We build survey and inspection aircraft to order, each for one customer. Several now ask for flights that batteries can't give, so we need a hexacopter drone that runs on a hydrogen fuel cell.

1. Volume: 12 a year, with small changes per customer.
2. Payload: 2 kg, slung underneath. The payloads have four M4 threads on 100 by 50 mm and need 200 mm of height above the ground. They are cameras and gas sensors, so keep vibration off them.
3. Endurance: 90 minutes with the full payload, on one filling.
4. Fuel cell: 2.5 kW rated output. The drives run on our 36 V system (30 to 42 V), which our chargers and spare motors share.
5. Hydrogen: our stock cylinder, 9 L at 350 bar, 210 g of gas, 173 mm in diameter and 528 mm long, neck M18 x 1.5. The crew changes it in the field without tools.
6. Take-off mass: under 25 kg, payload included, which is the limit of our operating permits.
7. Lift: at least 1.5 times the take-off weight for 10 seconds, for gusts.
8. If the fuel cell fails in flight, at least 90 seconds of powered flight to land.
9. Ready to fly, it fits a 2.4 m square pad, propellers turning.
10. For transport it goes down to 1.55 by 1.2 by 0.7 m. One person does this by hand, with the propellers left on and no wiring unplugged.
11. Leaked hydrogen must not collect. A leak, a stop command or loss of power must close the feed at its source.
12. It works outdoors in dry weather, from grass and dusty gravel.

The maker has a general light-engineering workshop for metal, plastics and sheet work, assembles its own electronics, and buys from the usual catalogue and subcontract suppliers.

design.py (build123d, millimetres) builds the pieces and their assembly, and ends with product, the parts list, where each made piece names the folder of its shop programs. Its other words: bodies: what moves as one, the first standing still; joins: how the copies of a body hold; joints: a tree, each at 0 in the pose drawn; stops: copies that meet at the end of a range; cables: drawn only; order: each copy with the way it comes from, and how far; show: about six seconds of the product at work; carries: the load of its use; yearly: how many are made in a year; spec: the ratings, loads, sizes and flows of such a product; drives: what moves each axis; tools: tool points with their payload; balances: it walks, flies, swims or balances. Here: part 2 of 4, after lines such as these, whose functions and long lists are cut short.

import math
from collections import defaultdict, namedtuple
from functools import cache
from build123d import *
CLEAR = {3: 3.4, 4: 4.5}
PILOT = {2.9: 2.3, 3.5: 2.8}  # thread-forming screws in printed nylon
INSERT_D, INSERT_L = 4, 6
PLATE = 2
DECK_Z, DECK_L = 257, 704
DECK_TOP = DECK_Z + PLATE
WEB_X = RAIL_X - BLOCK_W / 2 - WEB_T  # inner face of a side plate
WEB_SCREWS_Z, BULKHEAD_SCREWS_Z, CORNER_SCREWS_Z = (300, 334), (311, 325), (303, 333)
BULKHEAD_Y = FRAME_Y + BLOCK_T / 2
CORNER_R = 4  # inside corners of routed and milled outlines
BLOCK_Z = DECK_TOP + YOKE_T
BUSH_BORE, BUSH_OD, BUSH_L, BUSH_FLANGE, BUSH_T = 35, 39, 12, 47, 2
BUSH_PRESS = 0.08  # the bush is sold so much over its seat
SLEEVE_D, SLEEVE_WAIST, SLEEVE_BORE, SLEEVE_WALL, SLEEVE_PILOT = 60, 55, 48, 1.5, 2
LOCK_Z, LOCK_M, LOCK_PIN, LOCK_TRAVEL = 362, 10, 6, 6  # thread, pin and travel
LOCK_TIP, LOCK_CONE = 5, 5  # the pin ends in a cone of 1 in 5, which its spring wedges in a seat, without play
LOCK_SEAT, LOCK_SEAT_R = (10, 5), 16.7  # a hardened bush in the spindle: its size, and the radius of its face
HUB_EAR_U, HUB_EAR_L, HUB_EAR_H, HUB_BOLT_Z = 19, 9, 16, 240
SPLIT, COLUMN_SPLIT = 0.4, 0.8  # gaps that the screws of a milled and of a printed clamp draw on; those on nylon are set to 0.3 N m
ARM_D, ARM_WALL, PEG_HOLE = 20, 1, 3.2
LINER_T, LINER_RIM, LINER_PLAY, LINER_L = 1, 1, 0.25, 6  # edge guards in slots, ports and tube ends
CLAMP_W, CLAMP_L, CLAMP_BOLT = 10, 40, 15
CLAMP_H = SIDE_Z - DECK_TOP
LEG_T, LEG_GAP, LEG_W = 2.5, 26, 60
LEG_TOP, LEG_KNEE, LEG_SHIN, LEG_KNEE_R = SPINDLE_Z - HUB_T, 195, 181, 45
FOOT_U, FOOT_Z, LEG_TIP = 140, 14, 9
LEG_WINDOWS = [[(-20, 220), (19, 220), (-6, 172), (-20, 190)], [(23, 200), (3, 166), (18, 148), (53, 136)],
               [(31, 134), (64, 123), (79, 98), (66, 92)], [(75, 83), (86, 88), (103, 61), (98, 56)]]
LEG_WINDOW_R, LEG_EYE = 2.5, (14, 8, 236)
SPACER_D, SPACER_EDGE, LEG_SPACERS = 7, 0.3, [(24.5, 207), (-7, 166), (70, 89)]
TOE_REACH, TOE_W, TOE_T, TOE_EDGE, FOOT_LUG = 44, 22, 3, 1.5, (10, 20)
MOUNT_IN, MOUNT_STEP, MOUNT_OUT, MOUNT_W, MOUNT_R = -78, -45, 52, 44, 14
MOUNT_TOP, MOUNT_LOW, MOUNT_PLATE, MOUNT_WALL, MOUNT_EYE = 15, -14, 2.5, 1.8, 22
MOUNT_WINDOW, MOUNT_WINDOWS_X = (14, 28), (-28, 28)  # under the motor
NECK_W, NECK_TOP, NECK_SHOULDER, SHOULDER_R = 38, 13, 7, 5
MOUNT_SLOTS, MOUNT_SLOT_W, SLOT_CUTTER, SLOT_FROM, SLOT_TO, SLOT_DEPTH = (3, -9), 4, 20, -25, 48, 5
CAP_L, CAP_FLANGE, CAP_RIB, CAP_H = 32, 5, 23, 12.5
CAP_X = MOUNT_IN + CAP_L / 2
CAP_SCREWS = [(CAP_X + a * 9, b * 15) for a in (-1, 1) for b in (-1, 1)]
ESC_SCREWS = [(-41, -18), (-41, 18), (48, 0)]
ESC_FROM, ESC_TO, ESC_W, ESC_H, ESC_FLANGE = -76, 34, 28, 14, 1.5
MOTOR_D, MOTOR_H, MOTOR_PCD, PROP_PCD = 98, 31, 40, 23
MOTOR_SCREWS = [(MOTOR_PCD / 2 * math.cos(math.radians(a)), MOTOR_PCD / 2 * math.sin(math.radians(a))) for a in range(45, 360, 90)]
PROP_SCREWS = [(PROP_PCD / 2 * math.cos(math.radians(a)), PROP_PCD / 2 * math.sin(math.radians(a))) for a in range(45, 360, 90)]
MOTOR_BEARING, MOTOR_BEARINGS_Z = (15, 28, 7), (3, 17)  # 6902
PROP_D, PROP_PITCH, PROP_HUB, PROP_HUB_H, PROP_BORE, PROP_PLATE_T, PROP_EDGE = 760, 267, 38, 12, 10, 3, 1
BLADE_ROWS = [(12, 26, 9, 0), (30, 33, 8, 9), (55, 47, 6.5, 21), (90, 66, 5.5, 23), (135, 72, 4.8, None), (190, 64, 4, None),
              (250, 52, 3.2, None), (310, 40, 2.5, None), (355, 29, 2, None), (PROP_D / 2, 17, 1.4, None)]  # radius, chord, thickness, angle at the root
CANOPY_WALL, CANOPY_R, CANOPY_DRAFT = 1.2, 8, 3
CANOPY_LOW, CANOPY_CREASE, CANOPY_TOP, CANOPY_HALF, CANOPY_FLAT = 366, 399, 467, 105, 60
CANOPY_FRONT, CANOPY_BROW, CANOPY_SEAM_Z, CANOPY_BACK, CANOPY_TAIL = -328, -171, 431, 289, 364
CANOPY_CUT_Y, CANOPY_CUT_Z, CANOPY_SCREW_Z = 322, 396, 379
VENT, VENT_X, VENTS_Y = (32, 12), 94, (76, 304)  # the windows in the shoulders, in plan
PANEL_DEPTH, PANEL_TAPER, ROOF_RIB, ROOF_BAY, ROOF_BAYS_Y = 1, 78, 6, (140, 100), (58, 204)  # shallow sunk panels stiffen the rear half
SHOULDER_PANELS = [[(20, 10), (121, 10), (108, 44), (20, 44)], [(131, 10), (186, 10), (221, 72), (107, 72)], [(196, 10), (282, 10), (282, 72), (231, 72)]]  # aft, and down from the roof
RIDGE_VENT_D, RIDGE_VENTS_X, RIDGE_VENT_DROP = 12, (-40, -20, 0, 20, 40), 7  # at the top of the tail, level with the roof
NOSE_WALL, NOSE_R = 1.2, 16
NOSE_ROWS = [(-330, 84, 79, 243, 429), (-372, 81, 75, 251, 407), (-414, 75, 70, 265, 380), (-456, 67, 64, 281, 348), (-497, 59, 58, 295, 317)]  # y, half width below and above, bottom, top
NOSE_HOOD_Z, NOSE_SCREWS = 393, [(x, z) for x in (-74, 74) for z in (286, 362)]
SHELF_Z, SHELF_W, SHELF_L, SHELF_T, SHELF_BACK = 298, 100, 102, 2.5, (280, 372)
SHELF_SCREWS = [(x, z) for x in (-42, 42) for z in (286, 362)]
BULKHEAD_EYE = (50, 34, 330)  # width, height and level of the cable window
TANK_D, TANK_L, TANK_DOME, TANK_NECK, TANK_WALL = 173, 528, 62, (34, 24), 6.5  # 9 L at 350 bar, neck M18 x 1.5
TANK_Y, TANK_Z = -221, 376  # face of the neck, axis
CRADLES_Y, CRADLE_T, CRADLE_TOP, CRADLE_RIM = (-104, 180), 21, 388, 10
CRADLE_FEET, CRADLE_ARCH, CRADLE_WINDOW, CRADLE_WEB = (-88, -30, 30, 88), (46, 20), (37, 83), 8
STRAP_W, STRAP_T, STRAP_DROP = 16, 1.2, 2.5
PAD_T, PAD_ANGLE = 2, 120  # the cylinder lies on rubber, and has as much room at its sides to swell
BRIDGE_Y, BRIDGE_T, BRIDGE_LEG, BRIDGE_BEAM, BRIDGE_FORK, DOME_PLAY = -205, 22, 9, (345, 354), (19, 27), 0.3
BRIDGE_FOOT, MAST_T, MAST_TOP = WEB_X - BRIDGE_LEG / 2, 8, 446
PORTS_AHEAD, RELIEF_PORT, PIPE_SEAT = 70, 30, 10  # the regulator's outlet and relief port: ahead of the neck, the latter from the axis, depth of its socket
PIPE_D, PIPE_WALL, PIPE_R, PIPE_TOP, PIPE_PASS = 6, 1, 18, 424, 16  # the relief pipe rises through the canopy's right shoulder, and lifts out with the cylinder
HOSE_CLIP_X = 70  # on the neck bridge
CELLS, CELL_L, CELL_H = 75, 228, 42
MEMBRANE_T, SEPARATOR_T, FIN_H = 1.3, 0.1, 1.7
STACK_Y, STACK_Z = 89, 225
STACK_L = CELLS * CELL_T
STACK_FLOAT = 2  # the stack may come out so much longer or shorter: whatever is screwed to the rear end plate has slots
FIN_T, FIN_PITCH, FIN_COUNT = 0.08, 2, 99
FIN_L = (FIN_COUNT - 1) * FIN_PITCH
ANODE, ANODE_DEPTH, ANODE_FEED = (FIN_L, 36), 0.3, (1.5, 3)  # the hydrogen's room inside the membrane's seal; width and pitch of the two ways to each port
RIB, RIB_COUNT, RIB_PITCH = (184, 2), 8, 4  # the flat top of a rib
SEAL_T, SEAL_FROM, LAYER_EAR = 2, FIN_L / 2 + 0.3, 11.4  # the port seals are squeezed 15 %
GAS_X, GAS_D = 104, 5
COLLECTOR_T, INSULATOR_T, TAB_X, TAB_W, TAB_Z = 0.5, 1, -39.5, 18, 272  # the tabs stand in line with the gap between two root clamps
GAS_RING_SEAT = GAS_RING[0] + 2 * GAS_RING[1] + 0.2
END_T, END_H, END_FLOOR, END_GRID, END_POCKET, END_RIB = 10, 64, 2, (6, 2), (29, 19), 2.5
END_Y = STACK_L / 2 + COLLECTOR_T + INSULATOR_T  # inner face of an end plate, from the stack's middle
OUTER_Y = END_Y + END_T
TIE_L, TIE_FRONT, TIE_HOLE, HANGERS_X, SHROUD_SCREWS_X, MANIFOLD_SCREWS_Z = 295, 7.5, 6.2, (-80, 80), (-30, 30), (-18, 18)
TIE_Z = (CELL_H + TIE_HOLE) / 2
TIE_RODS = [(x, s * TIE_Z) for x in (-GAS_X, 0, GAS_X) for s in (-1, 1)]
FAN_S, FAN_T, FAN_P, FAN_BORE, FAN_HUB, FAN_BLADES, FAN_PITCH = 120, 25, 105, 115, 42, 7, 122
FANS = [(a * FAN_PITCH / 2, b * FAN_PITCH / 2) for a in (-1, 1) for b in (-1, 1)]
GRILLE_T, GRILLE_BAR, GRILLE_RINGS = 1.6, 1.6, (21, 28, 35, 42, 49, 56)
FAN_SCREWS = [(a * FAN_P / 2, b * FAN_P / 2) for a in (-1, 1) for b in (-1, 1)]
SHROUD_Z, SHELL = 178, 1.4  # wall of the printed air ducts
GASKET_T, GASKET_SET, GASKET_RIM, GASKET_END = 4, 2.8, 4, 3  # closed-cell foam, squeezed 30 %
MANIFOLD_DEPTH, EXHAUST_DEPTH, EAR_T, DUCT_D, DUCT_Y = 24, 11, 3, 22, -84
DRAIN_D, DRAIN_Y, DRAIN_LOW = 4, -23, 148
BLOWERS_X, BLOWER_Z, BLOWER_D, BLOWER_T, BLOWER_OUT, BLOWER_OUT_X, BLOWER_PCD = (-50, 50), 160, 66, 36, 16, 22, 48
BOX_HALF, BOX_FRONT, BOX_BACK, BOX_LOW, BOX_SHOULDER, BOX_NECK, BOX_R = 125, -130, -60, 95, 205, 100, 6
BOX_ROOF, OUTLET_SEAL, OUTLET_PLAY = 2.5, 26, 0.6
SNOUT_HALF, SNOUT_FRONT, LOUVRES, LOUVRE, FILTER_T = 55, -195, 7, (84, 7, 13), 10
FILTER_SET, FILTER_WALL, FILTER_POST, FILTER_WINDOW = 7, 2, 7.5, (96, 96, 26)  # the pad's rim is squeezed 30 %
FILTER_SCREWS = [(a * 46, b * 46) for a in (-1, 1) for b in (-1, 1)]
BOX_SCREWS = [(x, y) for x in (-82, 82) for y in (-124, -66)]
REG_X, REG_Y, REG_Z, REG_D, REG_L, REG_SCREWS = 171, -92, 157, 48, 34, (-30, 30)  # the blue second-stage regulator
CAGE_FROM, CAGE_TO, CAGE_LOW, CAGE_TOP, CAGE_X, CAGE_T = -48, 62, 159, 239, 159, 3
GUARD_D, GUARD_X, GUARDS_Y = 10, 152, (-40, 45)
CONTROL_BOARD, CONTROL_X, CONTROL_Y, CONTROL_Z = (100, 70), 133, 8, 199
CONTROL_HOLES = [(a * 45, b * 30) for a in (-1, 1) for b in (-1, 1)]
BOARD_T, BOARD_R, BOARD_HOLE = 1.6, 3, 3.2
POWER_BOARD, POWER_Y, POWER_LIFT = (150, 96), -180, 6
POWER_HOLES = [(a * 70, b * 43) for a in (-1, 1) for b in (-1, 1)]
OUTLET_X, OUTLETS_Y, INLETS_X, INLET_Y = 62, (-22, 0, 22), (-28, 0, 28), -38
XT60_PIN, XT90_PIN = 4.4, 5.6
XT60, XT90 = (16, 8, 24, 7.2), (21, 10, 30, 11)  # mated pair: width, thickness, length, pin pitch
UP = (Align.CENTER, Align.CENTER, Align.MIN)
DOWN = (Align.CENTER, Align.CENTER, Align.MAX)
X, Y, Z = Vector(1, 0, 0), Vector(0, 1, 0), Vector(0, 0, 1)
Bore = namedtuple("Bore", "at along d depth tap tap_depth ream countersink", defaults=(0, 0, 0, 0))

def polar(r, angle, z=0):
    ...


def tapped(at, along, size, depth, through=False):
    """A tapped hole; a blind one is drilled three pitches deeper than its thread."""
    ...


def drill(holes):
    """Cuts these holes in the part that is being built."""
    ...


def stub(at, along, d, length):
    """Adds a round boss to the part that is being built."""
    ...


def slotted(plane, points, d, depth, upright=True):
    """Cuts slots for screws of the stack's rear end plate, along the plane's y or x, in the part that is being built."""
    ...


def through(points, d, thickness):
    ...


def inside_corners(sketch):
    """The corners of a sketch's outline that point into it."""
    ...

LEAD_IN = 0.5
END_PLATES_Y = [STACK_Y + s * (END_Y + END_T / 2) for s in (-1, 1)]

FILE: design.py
def make_end_liner():
    """Sits in the inner end of a corner arm, with its flange on z = 0."""
    spigot = ARM_D - 2 * ARM_WALL - LINER_PLAY
    with BuildPart() as part:
        Cylinder(spigot / 2, LINER_L, align=UP)
        Cylinder((ARM_D - 2 * LINER_PLAY) / 2, LINER_T, align=DOWN)
        drill([Bore((0, 0, -LINER_T), Z, spigot - 2 * LINER_T, LINER_L + LINER_T, countersink=spigot - LINER_T)])
    return part.part


SADDLE_HOLES = [tapped((0, s * CLAMP_BOLT, -CLAMP_H), Z, 3, CLAMP_H - SPLIT / 2, through=True) for s in (-1, 1)]
ROOT_CAP_HOLES = [*[Bore((0, s * CLAMP_BOLT, -CLAMP_H), Z, CLEAR[3], CLAMP_H) for s in (-1, 1)], tapped((0, 0, -CLAMP_H), Z, 3, CLAMP_H - ARM_D / 2 + 1, through=True)]


def clamp_half(holes):
    """The tube's axis is x."""
    with BuildPart() as part:
        with BuildSketch(Plane.YZ):
            with Locations((0, -SPLIT / 2)):
                Rectangle(CLAMP_L, CLAMP_H - SPLIT / 2, align=(Align.CENTER, Align.MAX))
            Circle(ARM_D / 2, mode=Mode.SUBTRACT)
        extrude(amount=CLAMP_W / 2, both=True)
        drill(holes)
    return part.part


def make_root_saddle():
    """Screwed to the deck. The side arms stay on for transport."""
    return clamp_half(SADDLE_HOLES)


def make_root_cap():
    """The screw in its crown pegs arm and joiner, so that the rotor stands upright and the arm can't creep out."""
    return clamp_half(ROOT_CAP_HOLES)


MOUNT_BOSS, MOUNT_CORNER, NECK_R = 7, 4.5, 6
NECK_BLEND = math.sqrt(NECK_R ** 2 - (NECK_R - (MOUNT_W - NECK_W) / 2) ** 2)
SLOT_Y = MOUNT_W / 2 - SLOT_DEPTH + SLOT_CUTTER / 2
MOUNT_HOLES = [*[tapped((x, y, SPLIT / 2), Z, 3, NECK_SHOULDER - SPLIT / 2, through=True) for x, y in CAP_SCREWS],
               *[tapped((x, y, MOUNT_LOW), Z, 3, 7) for x, y in ESC_SCREWS],
               *[Bore((x, y, MOUNT_TOP), -Z, CLEAR[4], MOUNT_PLATE) for x, y in MOTOR_SCREWS],
               tapped((CAP_X, 0, NECK_TOP), -Z, 3, NECK_TOP - ARM_D / 2 + 1, through=True)]


@cache
def mount_outline(inset=0):
    with BuildSketch() as outline:
        with Locations(((MOUNT_STEP + MOUNT_OUT) / 2, 0)):
            Rectangle(MOUNT_OUT - MOUNT_STEP - 2 * inset, MOUNT_W - 2 * inset)
        fillet(outline.vertices().group_by(Axis.X)[-1], MOUNT_R - inset)
    return outline.sketch


@cache
def mount_pocket():
    """The cage's hollow, less a boss at each screw of the speed controller, with the corners that a cutter leaves."""
    with BuildSketch() as pocket:
        add(mount_outline(MOUNT_WALL))
        for x, y in ESC_SCREWS[:2]:
            with Locations((x - MOUNT_BOSS / 2, y + math.copysign(MOUNT_BOSS / 2, y))):
                RectangleRounded(2 * MOUNT_BOSS, 2 * MOUNT_BOSS, MOUNT_BOSS / 2, mode=Mode.SUBTRACT)
        with Locations((ESC_SCREWS[2][0] + MOUNT_BOSS / 2, 0)):
            SlotOverall(2 * MOUNT_BOSS, MOUNT_BOSS, mode=Mode.SUBTRACT)
        offset(amount=-MOUNT_CORNER)
        offset(amount=MOUNT_CORNER)
    return pocket.sketch


def make_motor_mount():
    """An open cage under the motor, with the upper half of the tube clamp as its neck. The origin is where rotor axis and tube axis cross."""
    with BuildPart() as part:
        with BuildSketch(Plane.XY.offset(MOUNT_LOW)):
            add(mount_outline())
            with Locations((MOUNT_IN, 0)):
                Rectangle(-MOUNT_IN, NECK_W, align=(Align.MIN, Align.CENTER))
            with Locations(*[(MOUNT_STEP - NECK_BLEND / 2, s * NECK_W / 2) for s in (-1, 1)]):
                Rectangle(NECK_BLEND, MOUNT_W - NECK_W)
            with Locations(*[(MOUNT_STEP - NECK_BLEND, s * (NECK_W / 2 + NECK_R)) for s in (-1, 1)]):
                Circle(NECK_R, mode=Mode.SUBTRACT)
        extrude(amount=MOUNT_TOP - MOUNT_LOW)
        for z, align in ((NECK_TOP, Align.MIN), (SPLIT / 2, Align.MAX)):
            with Locations((MOUNT_STEP, 0, z)):
                Box(MOUNT_W, MOUNT_W, MOUNT_W, align=(Align.MAX, Align.CENTER, align), mode=Mode.SUBTRACT)
        with BuildSketch(Plane.XY.offset(NECK_SHOULDER)):
            with Locations(*[(MOUNT_STEP, s * (MOUNT_W + CAP_RIB) / 2) for s in (-1, 1)]):
                RectangleRounded(MOUNT_W, MOUNT_W, SHOULDER_R, align=(Align.MAX, Align.CENTER))
        extrude(amount=MOUNT_TOP, mode=Mode.SUBTRACT)
        with BuildSketch(Plane.XY.offset(MOUNT_LOW)):
            add(mount_pocket())
        extrude(amount=MOUNT_TOP - MOUNT_PLATE - MOUNT_LOW, mode=Mode.SUBTRACT)
        with BuildSketch(Plane.XY.offset(MOUNT_TOP)):
            with Locations(*[(x, 0) for x in MOUNT_WINDOWS_X]):
                RectangleRounded(*MOUNT_WINDOW, NECK_R)
        extrude(amount=-MOUNT_PLATE, mode=Mode.SUBTRACT)
        with BuildSketch(Plane.YZ.offset(MOUNT_IN)):
            Circle(ARM_D / 2)
            Rectangle(ARM_D, ARM_D, align=(Align.CENTER, Align.MAX))
        extrude(amount=-MOUNT_IN, mode=Mode.SUBTRACT)
        for z in MOUNT_SLOTS:
            with BuildSketch(Plane.XY.offset(z)):
                with Locations(*[((SLOT_FROM + SLOT_TO) / 2, s * SLOT_Y) for s in (-1, 1)]):
                    SlotCenterToCenter(SLOT_TO - SLOT_FROM, SLOT_CUTTER)
            extrude(amount=MOUNT_SLOT_W, mode=Mode.SUBTRACT)
        drill([Bore((0, 0, MOUNT_TOP), -Z, MOUNT_EYE, MOUNT_PLATE), *MOUNT_HOLES])
    return part.part


CAP_HOLES = [Bore((x - CAP_X, y, -SPLIT / 2), -Z, CLEAR[3], CAP_FLANGE) for x, y in CAP_SCREWS]


def make_mount_cap():
    with BuildPart() as part:
        with BuildSketch(Plane.YZ):
            with Locations((0, -SPLIT / 2)):
                Rectangle(NECK_W, CAP_FLANGE, align=(Align.CENTER, Align.MAX))
                Rectangle(CAP_RIB, CAP_H - SPLIT / 2, align=(Align.CENTER, Align.MAX))
            Circle(ARM_D / 2, mode=Mode.SUBTRACT)
        extrude(amount=CAP_L / 2, both=True)
        drill(CAP_HOLES)
    return part.part


PROP_PLATE_HOLES = through(PROP_SCREWS, CLEAR[3], PROP_PLATE_T)


def make_propeller_plate():
    with BuildPart() as part:
        Cylinder(PROP_HUB / 2, PROP_PLATE_T, align=UP)
        chamfer(part.edges().group_by(Axis.Z)[-1], PROP_EDGE)
        drill(through([(0, 0)], PROP_BORE, PROP_PLATE_T) + PROP_PLATE_HOLES)
    return part.part


# ================================================================ legs
LEG_BOLTS = [(-HUB_EAR_U, HUB_BOLT_Z), (HUB_EAR_U, HUB_BOLT_Z), (FOOT_U, FOOT_Z)]


def make_leg_plate():
    """A cranked truss, drawn flat: x runs outward from the post's axis and y up from the ground."""
    foot, knee, shin = Vector(FOOT_U, FOOT_Z), Vector(LEG_W / 2, LEG_KNEE), Vector(-LEG_W / 2, LEG_SHIN)
    touch = [foot + (p - foot).normalized().rotate(Axis.Z, s * math.degrees(math.acos(LEG_TIP / (p - foot).length))) * LEG_TIP for p, s in ((knee, -1), (shin, 1))]
    with BuildSketch() as windows:
        for corners in LEG_WINDOWS:
            Polygon(*corners, align=None)
        fillet(windows.vertices(), LEG_WINDOW_R)
    with BuildPart() as part:
        with BuildSketch() as outline:
            Polygon((LEG_W / 2, LEG_TOP), (-LEG_W / 2, LEG_TOP), tuple(shin)[:2], tuple(touch[1])[:2], tuple(touch[0])[:2], tuple(knee)[:2], align=None)
            fillet(outline.vertices().sort_by_distance(shin)[0], LEG_KNEE_R)
            fillet(outline.vertices().sort_by_distance(knee)[0], LEG_KNEE_R / 3)
            with Locations(foot):
                Circle(LEG_TIP)
            add(windows.sketch, mode=Mode.SUBTRACT)
            with Locations((0, LEG_EYE[2])):
                SlotOverall(*LEG_EYE[:2], mode=Mode.SUBTRACT)
        extrude(amount=LEG_T)
        drill(through(LEG_BOLTS, CLEAR[4], LEG_T) + through(LEG_SPACERS, CLEAR[3], LEG_T))
    return part.part


def spacer_holes(length, size):
    return [tapped((0, 0, 0), Z, size, 9), tapped((0, 0, length), -Z, size, 9)]


def spacer(d, length, size):
    with BuildPart() as part:
        Cylinder(d / 2, length, align=UP)
        chamfer(part.edges().filter_by(GeomType.CIRCLE), SPACER_EDGE)
        drill(spacer_holes(length, size))
    return part.part


def make_leg_spacer():
    return spacer(SPACER_D, LEG_GAP, 3)


FOOT_HOLES = [Bore((0, LEG_GAP / 2, FOOT_Z), -Y, CLEAR[4], LEG_GAP)]


def make_foot():
    """Four toes under a lug that stands between the leg plates."""
    with BuildPart() as part:
        with BuildSketch() as toes:
            for angle in (-45, 45):
                SlotOverall(2 * TOE_REACH, TOE_W, rotation=angle)
            fillet(inside_corners(toes.sketch_local), TOE_W / 2)
        extrude(amount=TOE_T)
        chamfer(part.edges().group_by(Axis.Z)[0], TOE_EDGE)
        with BuildSketch():
            RectangleRounded(FOOT_LUG[0], LEG_GAP, 3)
        extrude(amount=FOOT_LUG[1])
        drill(FOOT_HOLES)
    return part.part


# ================================================================ canopy and nose
def skirt_x(z):
    return CANOPY_HALF - (z - CANOPY_LOW) * math.tan(math.radians(CANOPY_DRAFT))


SKIRT_OUT = Vector(math.cos(math.radians(CANOPY_DRAFT)), 0, math.sin(math.radians(CANOPY_DRAFT)))


def both_sides(point, way):
    return [(Vector(s * point.X, point.Y, point.Z), Vector(s * way.X, way.Y, way.Z)) for s in (-1, 1)]


CANOPY_SCREWS = [pair for y in CRADLES_Y for pair in both_sides(Vector(skirt_x(CANOPY_SCREW_Z), y, CANOPY_SCREW_Z), SKIRT_OUT)]
SLOPE_OUT = Vector(CANOPY_TOP - CANOPY_CREASE, 0, skirt_x(CANOPY_CREASE) - CANOPY_FLAT).normalized()
TAIL_DOWN = Vector(0, CANOPY_TAIL - CANOPY_BACK, CANOPY_CREASE - CANOPY_TOP).normalized()
RIDGE_VENTS = [(Vector(x, CANOPY_BACK, CANOPY_TOP) + TAIL_DOWN * RIDGE_VENT_DROP, X.cross(TAIL_DOWN)) for x in RIDGE_VENTS_X]
CANOPY_VENTS = [*[(s * VENT_X, y, VENT[0]) for s in (-1, 1) for y in VENTS_Y], (-VENT_X, TANK_Y - PORTS_AHEAD, PIPE_PASS)]  # x, y and length; the last is the relief pipe's
CANOPY_HOLES = [Bore(at - Z * CANOPY_LOW + out, -out, d, CANOPY_WALL + 3) for d, places in ((CLEAR[3], CANOPY_SCREWS), (RIDGE_VENT_D, RIDGE_VENTS)) for at, out in places]


@cache
def canopy_form(inset, past=20):
    """The faceted body, smaller by inset, running on past the rim and the front edge. z is 0 at the rim."""
    top, crease, low = CANOPY_TOP - CANOPY_LOW, CANOPY_CREASE - CANOPY_LOW, -past
    fall = (CANOPY_TOP - CANOPY_SEAM_Z) / (CANOPY_BROW - CANOPY_FRONT)
    lean = math.tan(math.radians(CANOPY_DRAFT))
    with BuildPart() as part:
        with BuildSketch(Plane.XZ):
            half = [(skirt_x(CANOPY_LOW + low), low), (skirt_x(CANOPY_CREASE), crease), (CANOPY_FLAT, top)]
            Polygon(*half, *[(-x, z) for x, z in reversed(half)], align=None)
            offset(amount=-inset, kind=Kind.INTERSECTION)
        extrude(amount=DECK_L, both=True)
        with BuildSketch(Plane.YZ):
            front = CANOPY_FRONT - past
            Polygon((front, low), (CANOPY_TAIL + (crease - low) * lean, low), (CANOPY_TAIL, crease), (CANOPY_BACK, top), (CANOPY_BROW, top),
                    (front, top - fall * (CANOPY_BROW - front)), align=None)
            offset(amount=-inset, kind=Kind.INTERSECTION)
        extrude(amount=DECK_L, both=True, mode=Mode.INTERSECT)
        ends = [*part.faces().sort_by(Axis.Z)[0].edges(), *part.faces().sort_by(Axis.Y)[0].edges()]
        fillet([e for e in part.edges() if e not in ends], CANOPY_R - inset)
        with BuildSketch(Plane.XY.offset(top - inset)):
            with Locations(*[(0, y) for y in ROOF_BAYS_Y]):
                Rectangle(*ROOF_BAY, rotation=90)
                for s in (-1, 1):
                    Rectangle(ROOF_RIB, math.hypot(*ROOF_BAY), rotation=s * math.degrees(math.atan2(ROOF_BAY[1], ROOF_BAY[0])), mode=Mode.SUBTRACT)
        extrude(amount=-PANEL_DEPTH, taper=PANEL_TAPER, mode=Mode.SUBTRACT)
        for at, out in both_sides(Vector(CANOPY_FLAT, 0, top), SLOPE_OUT):
            with BuildSketch(Plane(at - out * inset, x_dir=Y, z_dir=out)):
                for corners in SHOULDER_PANELS:
                    Polygon(*[(y, math.copysign(down, -at.X)) for y, down in corners], align=None)
            extrude(amount=-PANEL_DEPTH, taper=PANEL_TAPER, mode=Mode.SUBTRACT)
    return part.part


def make_canopy():
    """One formed skin over the cylinder, cut away at the back for the upper yoke. Leaked hydrogen runs along the roof and out by the ridge vents."""
    with BuildPart() as part:
        add(canopy_form(0))
        add(canopy_form(CANOPY_WALL), mode=Mode.SUBTRACT)
        with Locations((0, CANOPY_FRONT, 0)):
            Box(DECK_L, 2 * DECK_L, DECK_L, align=(Align.CENTER, Align.MIN, Align.MIN), mode=Mode.INTERSECT)
        with Locations((0, CANOPY_CUT_Y, 0)):
            Box(DECK_L, DECK_L, CANOPY_CUT_Z - CANOPY_LOW, align=(Align.CENTER, Align.MIN, Align.MIN), mode=Mode.SUBTRACT)
        with BuildSketch():
            for x, y, length in CANOPY_VENTS:
                with Locations((x, y)):
                    SlotOverall(length, VENT[1], rotation=90)
        extrude(amount=CANOPY_TOP - CANOPY_LOW, mode=Mode.SUBTRACT)
        drill(CANOPY_HOLES)
    return part.part


NOSE_ORIGIN = Vector(0, -BULKHEAD_Y - PLATE, BLOCK_Z)


def nose_form(wall):
    with BuildPart() as part:
        for k, (y, below, above, bottom, top) in enumerate(NOSE_ROWS):
            radius = min(NOSE_R, 0.45 * (top - bottom))
            y += wall * (2 if k == len(NOSE_ROWS) - 1 else k == 0)
            bottom, top = bottom + 1.1 * wall - NOSE_ORIGIN.Z, top - 1.2 * wall - NOSE_ORIGIN.Z
            with BuildSketch(Plane.XZ.offset(NOSE_ORIGIN.Y - y)) as section:
                Polygon((wall - below, bottom), (below - wall, bottom), (above - wall, top), (wall - above, top), align=None)
                fillet(section.vertices(), radius - wall)
        loft()
    return part.part


def make_nose():
    """A shell over the avionics, screwed to the front bulkhead; its hood reaches over the yoke to the canopy."""
    with BuildPart() as part:
        add(nose_form(0))
        fillet(part.faces().sort_by(Axis.Y)[0].edges(), 4)
        add(nose_form(NOSE_WALL), mode=Mode.SUBTRACT)
        with BuildPart() as lugs:
            with BuildSketch(Plane.XZ):
                with Locations(*[(x + math.copysign(8, x), z - NOSE_ORIGIN.Z) for x, z in NOSE_SCREWS]):
                    SlotOverall(26, 10)
            extrude(amount=10)
            add(nose_form(NOSE_WALL / 2), mode=Mode.INTERSECT)
        with Locations((0, 0, NOSE_HOOD_Z - NOSE_ORIGIN.Z)):
            Box(DECK_L, DECK_L, DECK_L, align=(Align.CENTER, Align.MIN, Align.MAX), mode=Mode.SUBTRACT)
        drill(Bore((x, 0, z - NOSE_ORIGIN.Z), -Y, INSERT_D, INSERT_L + 2) for x, z in NOSE_SCREWS)
    return part.part

def make_avionics_shelf():
    """A bracket on the front bulkhead; it has the nose's origin."""
    low, top, level = (z - NOSE_ORIGIN.Z for z in (*SHELF_BACK, SHELF_Z))
    with BuildPart() as part:
        with BuildSketch(Plane.XZ):
            with Locations((0, (low + top) / 2)):
                RectangleRounded(SHELF_W, top - low, CORNER_R)
            with Locations((0, BULKHEAD_EYE[2] - NOSE_ORIGIN.Z)):
                RectangleRounded(*BULKHEAD_EYE[:2], 2 * CORNER_R, mode=Mode.SUBTRACT)
        extrude(amount=SHELF_T)
        with BuildSketch(Plane.XY.offset(level)) as board:
            Rectangle(SHELF_W, SHELF_L, align=(Align.CENTER, Align.MAX))
            fillet(board.vertices().group_by(Axis.Y)[0], SHELF_W / 4)
        extrude(amount=-SHELF_T)
        with BuildSketch(*[Plane.YZ.offset(x) for x in (-SHELF_W / 4, SHELF_W / 4)]):
            Polygon((0, low), (0, level), (-0.8 * SHELF_L, level), (-0.8 * SHELF_L, level - SHELF_T), align=None)
        extrude(amount=SHELF_T / 2, both=True)
        with BuildSketch(Plane.XZ):
            with Locations(*[(x, z - NOSE_ORIGIN.Z) for x, z in SHELF_SCREWS]):
                Circle(4)
        extrude(amount=9)
        drill(Bore((x, 0, z - NOSE_ORIGIN.Z), -Y, PILOT[2.9], 9) for x, z in SHELF_SCREWS)
    return part.part


# ================================================================ hydrogen store
STRAP_R, SEAT_D = TANK_D / 2 + STRAP_DROP, TANK_D + 2 * PAD_T


def make_cradle():
    """A saddle between the side plates. The strap runs through a tunnel under its seat, and the canopy is screwed to its horns."""
    axis, ledge, top = TANK_Z - DECK_TOP, CANOPY_LOW + 1 - DECK_TOP, CRADLE_TOP - DECK_TOP
    horn = [(skirt_x(z + DECK_TOP) - CANOPY_WALL / SKIRT_OUT.X, z) for z in (ledge, top)]
    with BuildSketch() as windows:
        with Locations(*[(s * sum(CRADLE_WINDOW) / 2, CRADLE_RIM - 2) for s in (-1, 1)]):
            Rectangle(CRADLE_WINDOW[1] - CRADLE_WINDOW[0], axis - CRADLE_RIM, align=(Align.CENTER, Align.MIN))
        with Locations((0, axis)):
            Circle(TANK_D / 2 + CRADLE_RIM, mode=Mode.SUBTRACT)
        fillet(windows.vertices(), CORNER_R)
    with BuildPart() as part:
        with BuildSketch(Plane.XZ):
            half = [(WEB_X, 0), (WEB_X, ledge), *horn]
            Polygon(*half, *[(-x, z) for x, z in reversed(half)], align=None)
            with Locations((0, axis + TANK_D / 2)):
                SlotCenterToCenter(TANK_D, SEAT_D, rotation=90, mode=Mode.SUBTRACT)
            RectangleRounded(CRADLE_ARCH[0], 2 * CRADLE_ARCH[1], CORNER_R, mode=Mode.SUBTRACT)
            add(windows.sketch, mode=Mode.SUBTRACT)
        extrude(amount=CRADLE_T / 2, both=True)
        for s in (-1, 1):
            with BuildSketch(Plane.XZ.offset(s * CRADLE_WEB / 2)):
                Rectangle(2 * WEB_X, WEB_SCREWS_Z[1] - DECK_TOP - CRADLE_RIM, align=(Align.CENTER, Align.MIN))
                with Locations((0, axis)):
                    Circle(TANK_D / 2 + CRADLE_RIM, mode=Mode.SUBTRACT)
            extrude(amount=s * CRADLE_T, mode=Mode.SUBTRACT)
        with BuildSketch(Plane.XZ):
            with Locations((0, axis - STRAP_DROP)):
                Circle(STRAP_R + STRAP_T + 0.6)
                Circle(STRAP_R, mode=Mode.SUBTRACT)
            with Locations((0, ledge - 2 * CRADLE_RIM)):
                Rectangle(2 * STRAP_R + 1, TANK_D, align=(Align.CENTER, Align.MIN))
        extrude(amount=STRAP_W / 2 + 0.5, both=True, mode=Mode.SUBTRACT)
        drill(Bore((x, 0, 0), Z, PILOT[2.9], 9) for x in CRADLE_FEET)
        drill(Bore((s * WEB_X, 0, z - DECK_TOP), -s * X, PILOT[2.9], 9) for s in (-1, 1) for z in WEB_SCREWS_Z)
        drill(Bore(Vector(at.X, 0, at.Z - DECK_TOP) - out * (CANOPY_WALL - 0.1), -out, INSERT_D, INSERT_L + 2) for at, out in CANOPY_SCREWS[:2])
    return part.part


def make_neck_bridge():
    """Spans the power board between the side plates. Its fork takes the cylinder's front dome, round the neck, and its mast holds the leak sensor under the roof."""
    axis, (low, top), (inner, outer) = TANK_Z - DECK_TOP, (z - DECK_TOP for z in BRIDGE_BEAM), BRIDGE_FORK
    with BuildPart() as part:
        with BuildSketch(Plane.XZ) as outline:
            Rectangle(2 * WEB_X, top, align=(Align.CENTER, Align.MIN))
            RectangleRounded(2 * (WEB_X - BRIDGE_LEG), 2 * low, 2 * CORNER_R, mode=Mode.SUBTRACT)
            with Locations((0, axis)):
                Rectangle(2 * outer, axis - top, align=(Align.CENTER, Align.MAX))
                Circle(inner, mode=Mode.SUBTRACT)
            fillet([v for v in outline.vertices() if math.isclose(v.Y, top) and abs(v.X) < WEB_X], 3 * CORNER_R)
        extrude(amount=BRIDGE_T / 2, both=True)
        with Locations((-outer, -BRIDGE_T / 2, axis)):
            Box(outer - inner, MAST_T, MAST_TOP - TANK_Z, align=Align.MIN)
        with BuildSketch(Plane.XY.offset(axis)):
            with Locations((0, TANK_Y + TANK_NECK[1] + TANK_DOME - DOME_PLAY - BRIDGE_Y)):
                Ellipse(TANK_D / 2, TANK_DOME)
            split(bisect_by=Plane.YZ)
        revolve(axis=Axis((0, 0, axis), Y), mode=Mode.SUBTRACT)
        drill(Bore((s * BRIDGE_FOOT, 0, 0), Z, PILOT[2.9], 9) for s in (-1, 1))
        drill(Bore((s * WEB_X, 0, z - DECK_TOP), -s * X, PILOT[2.9], BRIDGE_LEG) for s in (-1, 1) for z in WEB_SCREWS_Z)
        drill([Bore((HOSE_CLIP_X, 0, top), -Z, PILOT[2.9], top - low)])
    return part.part


PIPE_RUN, PIPE_RISE = VENT_X - RELIEF_PORT + PIPE_SEAT, PIPE_TOP - TANK_Z


def make_relief_pipe():
    """Leads what the cylinder's relief device lets go straight up, away from plugs and crew. The origin is its end in the regulator."""
    with BuildPart() as part:
        with BuildLine(Plane.XZ):
            FilletPolyline((0, 0), (-PIPE_RUN, 0), (-PIPE_RUN, PIPE_RISE), radius=PIPE_R)
        with BuildSketch(Plane.YZ):
            Circle(PIPE_D / 2)
            Circle(PIPE_D / 2 - PIPE_WALL, mode=Mode.SUBTRACT)
        sweep()
    return part.part


# ================================================================ fuel cell
GAS_HOLES = [(-GAS_X, 0), (GAS_X, 0)]


def layer_outline():
    """A layer of the stack: a forked ear at each corner straddles a rod sleeve."""
    with BuildSketch() as outline:
        Rectangle(CELL_L, CELL_H)
        with Locations(*GAS_HOLES):
            Rectangle(LAYER_EAR, 2 * TIE_Z)
        with Locations(*[(x, y) for x, y in TIE_RODS if x]):
            Circle(TIE_HOLE / 2, mode=Mode.SUBTRACT)
    return outline.sketch


def make_separator():
    """One unbroken foil parts hydrogen from cooling air. Its embossed ribs press the membrane, and the gas runs between them.
    Titanium does not corrode in the cell; the strip is bought with a conductive carbon coat. Each plate is tested for flatness and, with helium, for leaks."""
    with BuildPart() as part:
        extrude(layer_outline(), amount=SEPARATOR_T)
        for z, mode in ((0, Mode.ADD), (SEPARATOR_T, Mode.SUBTRACT)):
            with BuildSketch(Plane.XY.offset(z)):
                with GridLocations(0, RIB_PITCH, 1, RIB_COUNT):
                    SlotOverall(*(size + 2 * ANODE_DEPTH for size in RIB))
            extrude(amount=-ANODE_DEPTH, taper=45, mode=mode)
        drill(through(GAS_HOLES, GAS_D, SEPARATOR_T))
    return part.part


def make_cooling_fin():
    """A folded strip on the dry back of the separator: it carries clamp force and current to the next cell, and the fans draw air through its folds."""
    with BuildPart() as part:
        with BuildSketch(Plane.XZ):
            Rectangle(FIN_L + FIN_T, FIN_H, align=(Align.CENTER, Align.MIN))
            with Locations(*[((k + 0.5) * FIN_PITCH - FIN_L / 2, FIN_H / 2 + (FIN_T if k % 2 else -FIN_T)) for k in range(FIN_COUNT - 1)]):
                Rectangle(FIN_PITCH - FIN_T, FIN_H, mode=Mode.SUBTRACT)
        extrude(amount=CELL_H / 2, both=True)
    return part.part


def make_port_seal():
    """Lies at each end of a fin: it leads the hydrogen from cell to cell, and keeps the blowers' air out of the folds."""
    with BuildPart() as part:
        with BuildSketch():
            add(layer_outline())
            with Locations((SEAL_FROM, 0)):
                Rectangle(CELL_L, END_H, align=(Align.MIN, Align.CENTER), mode=Mode.INTERSECT)
        extrude(amount=SEAL_T)
        drill(through(GAS_HOLES[1:], GAS_D, SEAL_T))
    return part.part


TAB_Y = TAB_Z - STACK_Z


def make_collector():
    """Takes the stack's current up through the deck."""
    with BuildPart() as part:
        with BuildSketch() as outline:
            Rectangle(CELL_L, CELL_H)
            with Locations((TAB_X, TAB_Y / 2)):
                SlotCenterToCenter(TAB_Y, TAB_W, rotation=90)
            fillet(inside_corners(outline.sketch_local), 2)
            with Locations(*GAS_HOLES):
                Rectangle(LAYER_EAR, 2 * TIE_Z)
        extrude(amount=COLLECTOR_T)
        drill(through([(x, y) for x, y in TIE_RODS if x], TIE_HOLE, COLLECTOR_T))
        drill(through(GAS_HOLES, GAS_RING_SEAT, COLLECTOR_T) + through([(TAB_X, TAB_Y)], CLEAR[4], COLLECTOR_T))
    return part.part


def make_insulator():
    with BuildPart() as part:
        Box(CELL_L, END_H - 4, INSULATOR_T, align=UP)
        drill(through(GAS_HOLES, GAS_RING_SEAT, INSULATOR_T) + through(TIE_RODS, TIE_HOLE, INSULATOR_T))
    return part.part


END_FACE_HOLES = [*through(TIE_RODS, TIE_HOLE, END_T), *[tapped((x, y, END_T), -Z, 5, END_T, through=True) for x, y in GAS_HOLES]]
END_EDGE_HOLES = [*[tapped((x, END_H / 2, END_T / 2), -Y, 4, 8) for x in HANGERS_X],
                  *[tapped((x, -END_H / 2, END_T / 2), Y, 3, 7.5) for x in SHROUD_SCREWS_X],
                  *[tapped((s * CELL_L / 2, y, END_T / 2), -s * X, 3, 8) for s in (-1, 1) for y in MANIFOLD_SCREWS_Z]]


def make_end_plate():
    """Ribbed on its outer face, which is +z; a valve or a sensor screws into each gas port."""
    with BuildPart() as part:
        Box(CELL_L, END_H, END_T, align=UP)
        with BuildSketch(Plane.XY.offset(END_FLOOR)):
            with GridLocations(END_POCKET[0] + END_RIB, END_POCKET[1] + END_RIB, *END_GRID):
                RectangleRounded(*END_POCKET, CORNER_R + 0.5)
        extrude(amount=END_T, mode=Mode.SUBTRACT)
        drill(END_FACE_HOLES + END_EDGE_HOLES)
    return part.part


SHROUD_H = STACK_Z - END_H / 2 - SHROUD_Z
SHROUD_SCREWS = [(x, y - STACK_Y) for y in END_PLATES_Y for x in SHROUD_SCREWS_X]
SHROUD_FAN_SCREWS = [(x + u, y + v) for x, y in FANS for u, v in FAN_SCREWS]
SHROUD_SEAT = 3


def make_shroud():
    """The plenum between the cells and the four fans."""
    size, front, rear = (FAN_PITCH + FAN_S + 2, 2 * (OUTER_Y + STACK_FLOAT)), SHROUD_SCREWS[:2], SHROUD_SCREWS[2:]
    with BuildPart() as part:
        Box(*size, SHROUD_H, align=UP)
        fillet(part.edges().filter_by(Axis.Z), CORNER_R)
        with Locations((0, 0, SHROUD_H)):
            Box(CELL_L, STACK_L - 2 * STACK_FLOAT, (END_H - CELL_H) / 2 - 1.5, align=UP)
        with Locations((0, 0, PLATE)):
            Box(size[0] - 2 * SHELL, size[1] - 2 * SHELL, SHROUD_H - PLATE - SHELL, align=UP, mode=Mode.SUBTRACT)
            Box(CELL_L - 2 * SHELL, 2 * END_Y, END_H, align=UP, mode=Mode.SUBTRACT)
        with BuildSketch():
            with Locations(*SHROUD_FAN_SCREWS):
                Circle(4.5)
            with Locations(*SHROUD_SCREWS):
                SlotCenterToCenter(2 * STACK_FLOAT, 9, rotation=90)
        extrude(amount=SHROUD_H)
        drill(Bore((x, y, 0), Z, FAN_BORE, PLATE) for x, y in FANS)
        drill(Bore((x, y, 0), Z, PILOT[3.5], 12.5) for x, y in SHROUD_FAN_SCREWS)
        for d, depth in ((CLEAR[3], SHROUD_H), (6.5, SHROUD_H - SHROUD_SEAT)):
            drill(Bore((x, y, 0), Z, d, depth) for x, y in front)
            slotted(Plane.XY, rear, d, depth)
    return part.part


def make_fan_guard():
    """Keeps fingers out of one fan, and shares its screws."""
    with BuildPart() as part:
        with BuildSketch():
            for angle in (-45, 45):
                Rectangle(math.sqrt(2) * FAN_P, 2 * GRILLE_BAR, rotation=angle)
            Circle(GRILLE_RINGS[0], mode=Mode.SUBTRACT)
            with Locations(*FAN_SCREWS):
                Circle(4.5)
        extrude(amount=GRILLE_T)
        for r in GRILLE_RINGS:
            with BuildSketch():
                Circle(r + GRILLE_BAR / 2)
                Circle(r - GRILLE_BAR / 2, mode=Mode.SUBTRACT)
            extrude(amount=GRILLE_T)
        drill(through(FAN_SCREWS, CLEAR[4], GRILLE_T))
    return part.part


GASKET_WINDOW = (STACK_L, CELL_H - 2 * GASKET_RIM)


def make_gasket():
    """Its ends lie on the end plates, so that the first and the last cell breathe too."""
    with BuildPart() as part:
        with BuildSketch():
            Rectangle(STACK_L + 2 * GASKET_END, CELL_H + 4)
            RectangleRounded(*GASKET_WINDOW, 1, mode=Mode.SUBTRACT)
        extrude(amount=GASKET_T)
    return part.part


MANIFOLD_SCREWS = [(y - STACK_Y, z) for y in END_PLATES_Y for z in MANIFOLD_SCREWS_Z]
MANIFOLD_SEAT = GASKET_SET + EAR_T


def manifold(aft, *steps):
    """A trough over one flank of the cells, with an ear on each end plate. The origin is the middle of that flank, x points away from it,
    and aft is the sign of y at the slotted ear. Each step is a depth and the y at which it begins."""
    with BuildPart() as part:
        with BuildSketch(Plane.YZ.offset(GASKET_SET)):
            RectangleRounded(2 * (OUTER_Y + STACK_FLOAT), CELL_H + 4, CORNER_R)
        extrude(amount=EAR_T)
        with BuildSketch(Plane.YZ):
            with Locations(*[(s * (END_Y + END_T / 2 + STACK_FLOAT / 2), 0) for s in (-1, 1)]):
                RectangleRounded(CLEAR[3] + 3 + STACK_FLOAT, CELL_H + 3, 2)
        extrude(amount=GASKET_SET)
        for inset, start, mode in ((0, MANIFOLD_SEAT, Mode.ADD), (SHELL, GASKET_SET, Mode.SUBTRACT)):
            for depth, y in steps:
                with BuildSketch(Plane.YZ.offset(start)):
                    with Locations(((y + STACK_L / 2) / 2, 0)):
                        RectangleRounded(STACK_L / 2 - y + 2 * (SHELL - inset), GASKET_WINDOW[1] + 2 * (SHELL - inset), 1 + SHELL - inset)
                extrude(amount=depth - inset - start, mode=mode)
        drill(Bore((0, y, z), X, CLEAR[3], MANIFOLD_SEAT) for y, z in MANIFOLD_SCREWS if aft * y < 0)
        slotted(Plane.YZ, [(y, z) for y, z in MANIFOLD_SCREWS if aft * y > 0], CLEAR[3], MANIFOLD_SEAT, upright=False)
    return part.part


DUCT_X = MANIFOLD_SEAT + DUCT_D / 2 - 1
SOCKET_L = STACK_Z - BOX_SHOULDER - GASKET_SET


def make_inlet_manifold():
    """On the right flank, so turned half round: its duct runs forward and across, with a socket over each blower and over that a prop against the deck."""
    run, bend = STACK_Y - DUCT_Y, DUCT_D
    sockets = [-CELL_L / 2 - x - BLOWER_OUT_X for x in BLOWERS_X]
    with BuildPart() as part:
        add(manifold(-1, (MANIFOLD_DEPTH + 3, -STACK_L / 2)))
        for x in sockets:
            stub((x, run, -SOCKET_L), Z, OUTLET_SEAL + 2, PLATE)
            stub((x, run, 0), Z, 6, DECK_Z - STACK_Z)
        for inset, mode in ((0, Mode.ADD), (SHELL, Mode.SUBTRACT)):
            start = STACK_L / 2 - inset
            with BuildLine() as path:
                FilletPolyline((DUCT_X, start), (DUCT_X, run), (min(sockets) - DUCT_D / 2 - 4 + inset, run), radius=bend)
            with BuildSketch(Plane((DUCT_X, start, 0), z_dir=Y)):
                Circle(DUCT_D / 2 - inset)
            sweep(path=path.line, mode=mode)
            with Locations(*[(x, run, 0) for x in sockets]):
                Cylinder((BLOWER_OUT + OUTLET_PLAY) / 2 + SHELL - inset, SOCKET_L, align=DOWN, mode=mode)
    return part.part


CAGE_BACK = EXHAUST_DEPTH + SHELL
CONTROL_SCREWS = [(CONTROL_Y + u, CONTROL_Z + v) for u, v in CONTROL_HOLES]


def make_exhaust_manifold():
    """On the left flank; it carries the cage of the controller board. Spent air and water leave at the back, level with the floor,
    and what runs forward in flight leaves by a downpipe."""
    x0, start, end, low, top = CELL_L / 2, CAGE_FROM - STACK_Y, CAGE_TO - STACK_Y, CAGE_LOW - STACK_Z, CAGE_TOP - STACK_Z
    floor, pipe_y, pipe_z = -GASKET_WINDOW[1] / 2, DRAIN_Y - STACK_Y, DRAIN_LOW - STACK_Z
    outlet = Vector(MANIFOLD_DEPTH, STACK_L / 2 - DUCT_D, floor + DUCT_D / 2 + 0.2)
    with BuildPart() as part:
        add(manifold(1, (EXHAUST_DEPTH, -STACK_L / 2), (MANIFOLD_DEPTH, end + 1)))
        with Locations((EXHAUST_DEPTH - 0.5, start, low - CAGE_T)):
            Box(SHELL + 0.5, end - start, top - low + 2 * CAGE_T, align=Align.MIN)
        with BuildSketch(Plane.XY.offset(low - CAGE_T), Plane.XY.offset(top)) as ledge:
            with Locations((CAGE_BACK, start)):
                Rectangle(CAGE_X - x0 - CAGE_BACK, end - start, align=Align.MIN)
            fillet(ledge.vertices().group_by(Axis.X)[-1], 6)
        extrude(amount=CAGE_T)
        with BuildSketch(Plane.YZ.offset(CAGE_BACK)):
            with Locations(*[(y - STACK_Y, z - STACK_Z) for y, z in CONTROL_SCREWS]):
                Circle(3.5)
        extrude(amount=CONTROL_X - x0 - CAGE_BACK)
        stub(outlet, X, DUCT_D + 2 * SHELL, 4)
        stub((CAGE_BACK + 0.5, pipe_y, pipe_z), Z, DRAIN_D + 2 * SHELL, floor + DRAIN_D + SHELL - pipe_z)
        drill([Bore(outlet + X * 4, -X, DUCT_D, 4 + SHELL), Bore((CAGE_BACK + 0.5, pipe_y, pipe_z), Z, DRAIN_D, floor + DRAIN_D - pipe_z)])
        with Locations((EXHAUST_DEPTH - SHELL, pipe_y, floor)):
            Box(2 * SHELL + 0.5, DRAIN_D - 1, DRAIN_D, align=(Align.MIN, Align.CENTER, Align.MIN), mode=Mode.SUBTRACT)
        drill(Bore((CONTROL_X - x0, y - STACK_Y, z - STACK_Z), -X, PILOT[2.9], 8.5) for y, z in CONTROL_SCREWS)
        drill(Bore((GUARD_X - x0, y - STACK_Y, low - CAGE_T), Z, CLEAR[3], top - low + 2 * CAGE_T) for y in GUARDS_Y)
        drill(Bore((MANIFOLD_SEAT, y, z), X, 6.5, CAGE_X - x0) for y, z in MANIFOLD_SCREWS)
    return part.part


GUARD_L = CAGE_TOP - CAGE_LOW


def make_guard_post():
    return spacer(GUARD_D, GUARD_L, 3)


BOX_ORIGIN = Vector(0, BOX_BACK, BOX_LOW)
BLOWER_HOLES = [polar(BLOWER_PCD / 2, a) for a in (90, 210, 330)]
BLOWER_SCREWS = [(x + p.X, BLOWER_Z + p.Y) for x in BLOWERS_X for p in BLOWER_HOLES]
BOX_GROMMET = (0, 118, 5)  # x, level and size of the hole for the blowers' lead
FILTER_Y, FILTER_Z = SNOUT_FRONT + FILTER_WALL + FILTER_SET, (BOX_LOW + BOX_SHOULDER) / 2  # the filter's seat


def make_air_box():
    """A closed room behind the filter. The two blowers go in through the snout and blow out through the roof; an open neck hangs it from the deck."""
    depth, reach, shoulder, height = BOX_BACK - BOX_FRONT, BOX_BACK - FILTER_Y, BOX_SHOULDER - BOX_LOW, DECK_Z - BOX_LOW
    seat = Plane.XZ.offset(reach).shift_origin((0, -reach, shoulder / 2))
    with BuildPart() as part:
        for inset, roof, mode in ((0, 0, Mode.ADD), (SHELL, BOX_ROOF, Mode.SUBTRACT)):
            with BuildSketch(Plane.XY.offset(inset)):
                with Locations((0, -depth / 2)):
                    RectangleRounded(2 * (BOX_HALF - inset), depth - 2 * inset, BOX_R - inset)
                with Locations((0, -reach / 2)):
                    Rectangle(2 * (SNOUT_HALF - inset), reach - 2 * inset)
            extrude(amount=shoulder - roof - inset, mode=mode)
            with BuildSketch(Plane.XY.offset(shoulder)):
                with Locations((0, -depth / 2)):
                    RectangleRounded(2 * (BOX_NECK - inset), depth - 2 * inset, BOX_R - inset)
            extrude(amount=height - shoulder, mode=mode)
        with BuildSketch(Plane.XY.offset(height)):
            for x, y in BOX_SCREWS:
                with Locations((x, y - BOX_BACK + math.copysign(0.75, y - (BOX_FRONT + BOX_BACK) / 2))):
                    RectangleRounded(9, 9.5, 2)
        extrude(amount=-12)
        with BuildSketch(Plane.YZ.offset(BOX_HALF - 1)):
            with Locations(*[(REG_Y - BOX_BACK, REG_Z + z - BOX_LOW) for z in REG_SCREWS]):
                Circle(4.5)
        extrude(amount=-9)
        with BuildSketch(seat):
            with Locations(*[(u + math.copysign(2, u), v + math.copysign(2, v)) for u, v in FILTER_SCREWS]):
                RectangleRounded(13, 13, 2)
        extrude(amount=-INSERT_L - 4)
        with BuildSketch(seat):
            RectangleRounded(*FILTER_WINDOW)
        extrude(amount=-SHELL, mode=Mode.SUBTRACT)
        with Locations((-BOX_NECK, DUCT_Y - BOX_BACK, shoulder)):
            Box(4 * SHELL, DUCT_D + 1, height, align=UP, mode=Mode.SUBTRACT)
        drill(Bore((u, -reach, shoulder / 2 + v), Y, INSERT_D, INSERT_L + 2) for u, v in FILTER_SCREWS)
        drill(Bore((x + BLOWER_OUT_X, DUCT_Y - BOX_BACK, shoulder), -Z, BLOWER_OUT + OUTLET_PLAY, BOX_ROOF) for x in BLOWERS_X)
        drill(Bore((x, y - BOX_BACK, height), -Z, PILOT[2.9], 10) for x, y in BOX_SCREWS)
        drill(Bore((BOX_HALF, REG_Y - BOX_BACK, REG_Z + z - BOX_LOW), -X, PILOT[2.9], 8.5) for z in REG_SCREWS)
        drill(Bore((x, 0, z - BOX_LOW), -Y, CLEAR[3], SHELL) for x, z in BLOWER_SCREWS)
        drill([Bore((BOX_GROMMET[0], 0, BOX_GROMMET[1] - BOX_LOW), -Y, BOX_GROMMET[2], SHELL)])
    return part.part


FILTER = (2 * (SNOUT_HALF - FILTER_WALL), BOX_SHOULDER - BOX_LOW - 2 * FILTER_WALL)


def make_filter_cap():
    """A louvred tray that presses the filter's rim on the snout; its wall and four posts set the squeeze."""
    height = FILTER_SET + FILTER_WALL
    with BuildPart() as part:
        Box(2 * SNOUT_HALF, BOX_SHOULDER - BOX_LOW, height, align=UP)
        fillet(part.edges().group_by(Axis.Z)[-1], FILTER_WALL + 1)
        with BuildSketch():
            Rectangle(*FILTER)
            with Locations(*FILTER_SCREWS):
                Circle(FILTER_POST / 2, mode=Mode.SUBTRACT)
        extrude(amount=FILTER_SET, mode=Mode.SUBTRACT)
        with BuildSketch():
            with GridLocations(0, LOUVRE[2], 1, LOUVRES):
                SlotOverall(*LOUVRE[:2])
        extrude(amount=height, mode=Mode.SUBTRACT)
        drill(through(FILTER_SCREWS, CLEAR[3], height))
    return part.part


def make_air_filter():
    """Open-cell foam."""
    with BuildPart() as part:
        Box(*FILTER, FILTER_T, align=UP)
        drill(through(FILTER_SCREWS, FILTER_POST, FILTER_T))
    return part.part


def make_outlet_seal():
    """Lies round a blower's outlet, between the roof of the air box and the duct's socket, and seals both."""
    return make_ring(OUTLET_SEAL, BLOWER_OUT, GASKET_T)


# ================================================================ boards
def board(size, holes):
    with BuildPart() as part:
        with BuildSketch():
            RectangleRounded(*size, BOARD_R)
        extrude(amount=BOARD_T)
        drill(through(holes, BOARD_HOLE, BOARD_T))
    return part.part


def make_power_board():
    with BuildPart() as part:
        add(board(POWER_BOARD, POWER_HOLES))
        drill(through([(s * OUTLET_X, y + pole * XT60[3] / 2) for s in (-1, 1) for y in OUTLETS_Y for pole in (-1, 1)], XT60_PIN, BOARD_T))
        drill(through([(x + pole * XT90[3] / 2, INLET_Y) for x in INLETS_X for pole in (-1, 1)], XT90_PIN, BOARD_T))
    return part.part


def make_controller_board():
    return board(CONTROL_BOARD, CONTROL_HOLES)


# ================================================================ bought units
def turned(*profile):
    """Adds a body of revolution about z, from radii and heights."""
    with BuildSketch(Plane.XZ) as section:
        Polygon(*profile, align=None)
    revolve(section.sketch, axis=Axis.Z)


STATOR_SLOTS, STATOR_D, STATOR_Z, STATOR_H, MOTOR_POLES, STATOR_HUB = 36, 86, 8, 12, 42, 34


def make_motor_base():
    with BuildPart() as part:
        turned((MOTOR_BEARING[1] / 2, 0), (33, 0), (33, 3), (26, 6.5), (STATOR_HUB / 2, 6.5), (STATOR_HUB / 2, 24), (MOTOR_BEARING[1] / 2, 24))
        with Locations((-MOTOR_D / 2 - 1, 0, 0.3)):
            Box(20, 12, 2.4, align=(Align.MIN, Align.CENTER, Align.MIN))  # the sleeve of the phase leads
        drill(Bore((x, y, 0), Z, 4, 6) for x, y in MOTOR_SCREWS)
    return part.part


def make_motor_winding():
    with BuildPart() as part:
        with BuildSketch(Plane.XY.offset(STATOR_Z)):
            Circle(32)
            with PolarLocations(STATOR_D / 2 - 6, STATOR_SLOTS):
                Rectangle(12, 4.4)
            with PolarLocations(24, 6):
                Circle(5.5, mode=Mode.SUBTRACT)
            Circle(STATOR_HUB / 2, mode=Mode.SUBTRACT)
        extrude(amount=STATOR_H)
    return part.part


def make_motor_bearing():
    bore, outside, width = MOTOR_BEARING
    with BuildPart() as part:
        turned((bore / 2, 0), (bore / 2 + 2, 0), (bore / 2 + 2, 0.4), (outside / 2 - 2, 0.4), (outside / 2 - 2, 0), (outside / 2, 0),
               (outside / 2, width), (outside / 2 - 2, width), (outside / 2 - 2, width - 0.4), (bore / 2 + 2, width - 0.4), (bore / 2 + 2, width), (bore / 2, width))
    return part.part


def make_motor_bell():
    """The vented rotor with its magnets and shaft."""
    r, shaft, top = MOTOR_D / 2, MOTOR_BEARING[0] / 2 - 0.02, MOTOR_BEARINGS_Z[1] + MOTOR_BEARING[2]
    with BuildPart() as part:
        turned((0, 1), (shaft + 2, 1), (shaft + 2, MOTOR_BEARINGS_Z[0] - 0.05), (shaft, MOTOR_BEARINGS_Z[0] - 0.05), (shaft, top), (shaft + 2, top), (shaft + 2, top + 0.6), (36, top + 1.5), (r - 2.5, 23),
               (r - 2.5, 3), (r, 3), (r, 26.5), (r - 1.5, 28), (PROP_HUB / 2 + 1, 29), (PROP_HUB / 2, MOTOR_H), (PROP_BORE / 2 - 0.03, MOTOR_H),
               (PROP_BORE / 2 - 0.03, MOTOR_H + 5), (0, MOTOR_H + 5))
        with Locations((0, 0, STATOR_Z)):
            with PolarLocations(r - 3.8, MOTOR_POLES):
                Box(3, 5, STATOR_H, align=UP)
        with BuildSketch(Plane.XY.offset(top)):
            with PolarLocations(28, 6):
                SlotOverall(19, 11, rotation=90)
        extrude(amount=MOTOR_H - top, mode=Mode.SUBTRACT)
        drill(Bore((x, y, MOTOR_H), -Z, 3, 5.8) for x, y in PROP_SCREWS)
    return part.part


def make_propeller_ccw():
    """Two blades of cambered section that turn anticlockwise, seen from above."""
    with BuildPart() as blade:
        for r, chord, thick, angle in BLADE_ROWS:
            angle = math.degrees(math.atan(PROP_PITCH / (2 * math.pi * r))) if angle is None else angle
            camber = 0.04 * chord * (r > PROP_HUB)
            with BuildSketch(Plane.YZ.offset(r).shift_origin((r, 0, PROP_HUB_H / 2))):
                with BuildLine(Plane.XY.rotated((0, 0, angle))):
                    nose, tail = (0.42 * chord, 0), (-0.58 * chord, 0)
                    Spline(nose, (0.3 * chord, 0.6 * camber + 0.42 * thick), (0, camber + 0.46 * thick), (-0.3 * chord, 0.7 * camber + 0.28 * thick), tail)
                    Spline(tail, (-0.3 * chord, 0.7 * camber - 0.28 * thick), (0, camber - 0.46 * thick), (0.3 * chord, 0.6 * camber - 0.42 * thick), nose)
                make_face()
        loft()
    with BuildPart() as part:
        Cylinder(PROP_HUB / 2, PROP_HUB_H, align=UP)
        with PolarLocations(0, 2):
            add(blade.part)
        drill(through([(0, 0)], PROP_BORE, PROP_HUB_H) + through(PROP_SCREWS, 3.2, PROP_HUB_H))
    return part.part


def make_propeller_cw():
    with BuildPart() as part:
        mirror(make_propeller_ccw(), about=Plane.XZ)
    return part.part


def make_speed_controller():
    """A finned case under a flange; z is 0 on the flange, x as on the mount."""
    with BuildPart() as part:
        with BuildSketch():
            add(mount_outline())
        extrude(amount=-ESC_FLANGE)
        with BuildSketch():
            with Locations(((ESC_FROM + ESC_TO) / 2, 0)):
                RectangleRounded(ESC_TO - ESC_FROM, ESC_W, 3)
        extrude(amount=-ESC_H)
        with Locations(((ESC_FROM + ESC_TO) / 2, 0, -ESC_H)):
            with GridLocations(0, 4.4, 1, 5):
                Box(ESC_TO - ESC_FROM - 16, 2.4, 3, align=UP, mode=Mode.SUBTRACT)
        drill(Bore((x, y, 0), -Z, CLEAR[3], ESC_FLANGE) for x, y in ESC_SCREWS)
    return part.part


def make_plug(width, thick, length, _pitch=0):
    """A keyed plug in its socket, along z from 0."""
    with BuildPart() as part:
        with BuildSketch() as section:
            Rectangle(width, thick)
            chamfer(section.vertices().group_by(Axis.X)[-1], thick / 4)
        extrude(amount=length)
        with Locations(*[(0, s * thick / 2, 0.7 * length) for s in (-1, 1)]):
            Box(0.6 * width, 1, 0.3 * length, mode=Mode.SUBTRACT)
    return part.part


MR60, PULSE_PLUG, SENSOR_PLUG = (20, 8, 26, 6.5), (6, 4, XT60[2]), (8.5, 4, XT60[2])


def make_bush():
    r = (BUSH_OD + BUSH_PRESS) / 2
    with BuildPart() as part:
        turned((BUSH_BORE / 2, BUSH_T), (BUSH_BORE / 2, BUSH_T - BUSH_L), (r - 0.7, BUSH_T - BUSH_L), (r, BUSH_T - BUSH_L + 1.2), (r, 0), (BUSH_FLANGE / 2, 0), (BUSH_FLANGE / 2, BUSH_T))
    return part.part


LOCK_THREAD, LOCK_HEX = 12, 4


def make_lock_body():
    with BuildPart() as part:
        Cylinder(LOCK_M / 2, LOCK_THREAD, align=DOWN)
        with BuildSketch():
            RegularPolygon(LOCK_M / 2 + 1, 6, major_radius=False)
        extrude(amount=LOCK_HEX)
        Cylinder(LOCK_PIN / 2 + 0.01, 4 * LOCK_THREAD, mode=Mode.SUBTRACT)
    return part.part


LOCK_TIP_R = SLEEVE_D / 2 - LOCK_THREAD - LOCK_TRAVEL


def make_lock_pin():
    """With its cone in a seat, the knob is still clear of the body, so that the spring presses the cone."""
    tip, knob = LOCK_TIP_R - SLEEVE_D / 2, LOCK_HEX + 0.5
    with BuildPart() as part:
        turned((0, tip), (LOCK_TIP / 2, tip), (LOCK_PIN / 2, tip + LOCK_CONE), (LOCK_PIN / 2, knob), (4, knob), (3.5, 18), (6, 23), (6, 27), (4.5, 29), (0, 29))
    return part.part

def make_lock_seat():
    """Its face lies on z = 0."""
    (d, length), taper = LOCK_SEAT, (LOCK_PIN - LOCK_TIP) / 2 / LOCK_CONE
    mouth = LOCK_TIP / 2 + taper * (LOCK_SEAT_R - LOCK_TIP_R)
    with BuildPart() as part:
        turned((mouth, 0), (d / 2, 0), (d / 2, LEAD_IN - length), (d / 2 - 0.2, -length), (mouth - taper * length, -length))
    return part.part


def make_cylinder():
    """Along z from the face of its neck."""
    neck, collar = TANK_NECK
    with BuildPart() as part:
        for wall, mode in ((0, Mode.ADD), (TANK_WALL, Mode.SUBTRACT)):
            r, dome, start, end = TANK_D / 2 - wall, TANK_DOME - wall, collar + TANK_DOME, TANK_L - TANK_DOME
            with BuildSketch(Plane.XZ):
                with Locations((0, start), (0, end)):
                    Ellipse(r, dome)
                with Locations((0, (start + end) / 2)):
                    Rectangle(2 * r, end - start)
                if not wall:
                    Rectangle(neck, 2 * collar, align=(Align.CENTER, Align.MIN))
                split(bisect_by=Plane.YZ)
            revolve(axis=Axis.Z, mode=mode)
        drill([Bore((0, 0, 0), Z, 18, 2 * collar)])
    return part.part


TANK_OUTLET, TANK_SENSOR, TANK_RELIEF = Vector(20, 0, -PORTS_AHEAD), Vector(-38, 0, -30), Vector(-RELIEF_PORT, 0, -PORTS_AHEAD)
PORT_THREAD = 7  # of the M5 studs on valves and sensor
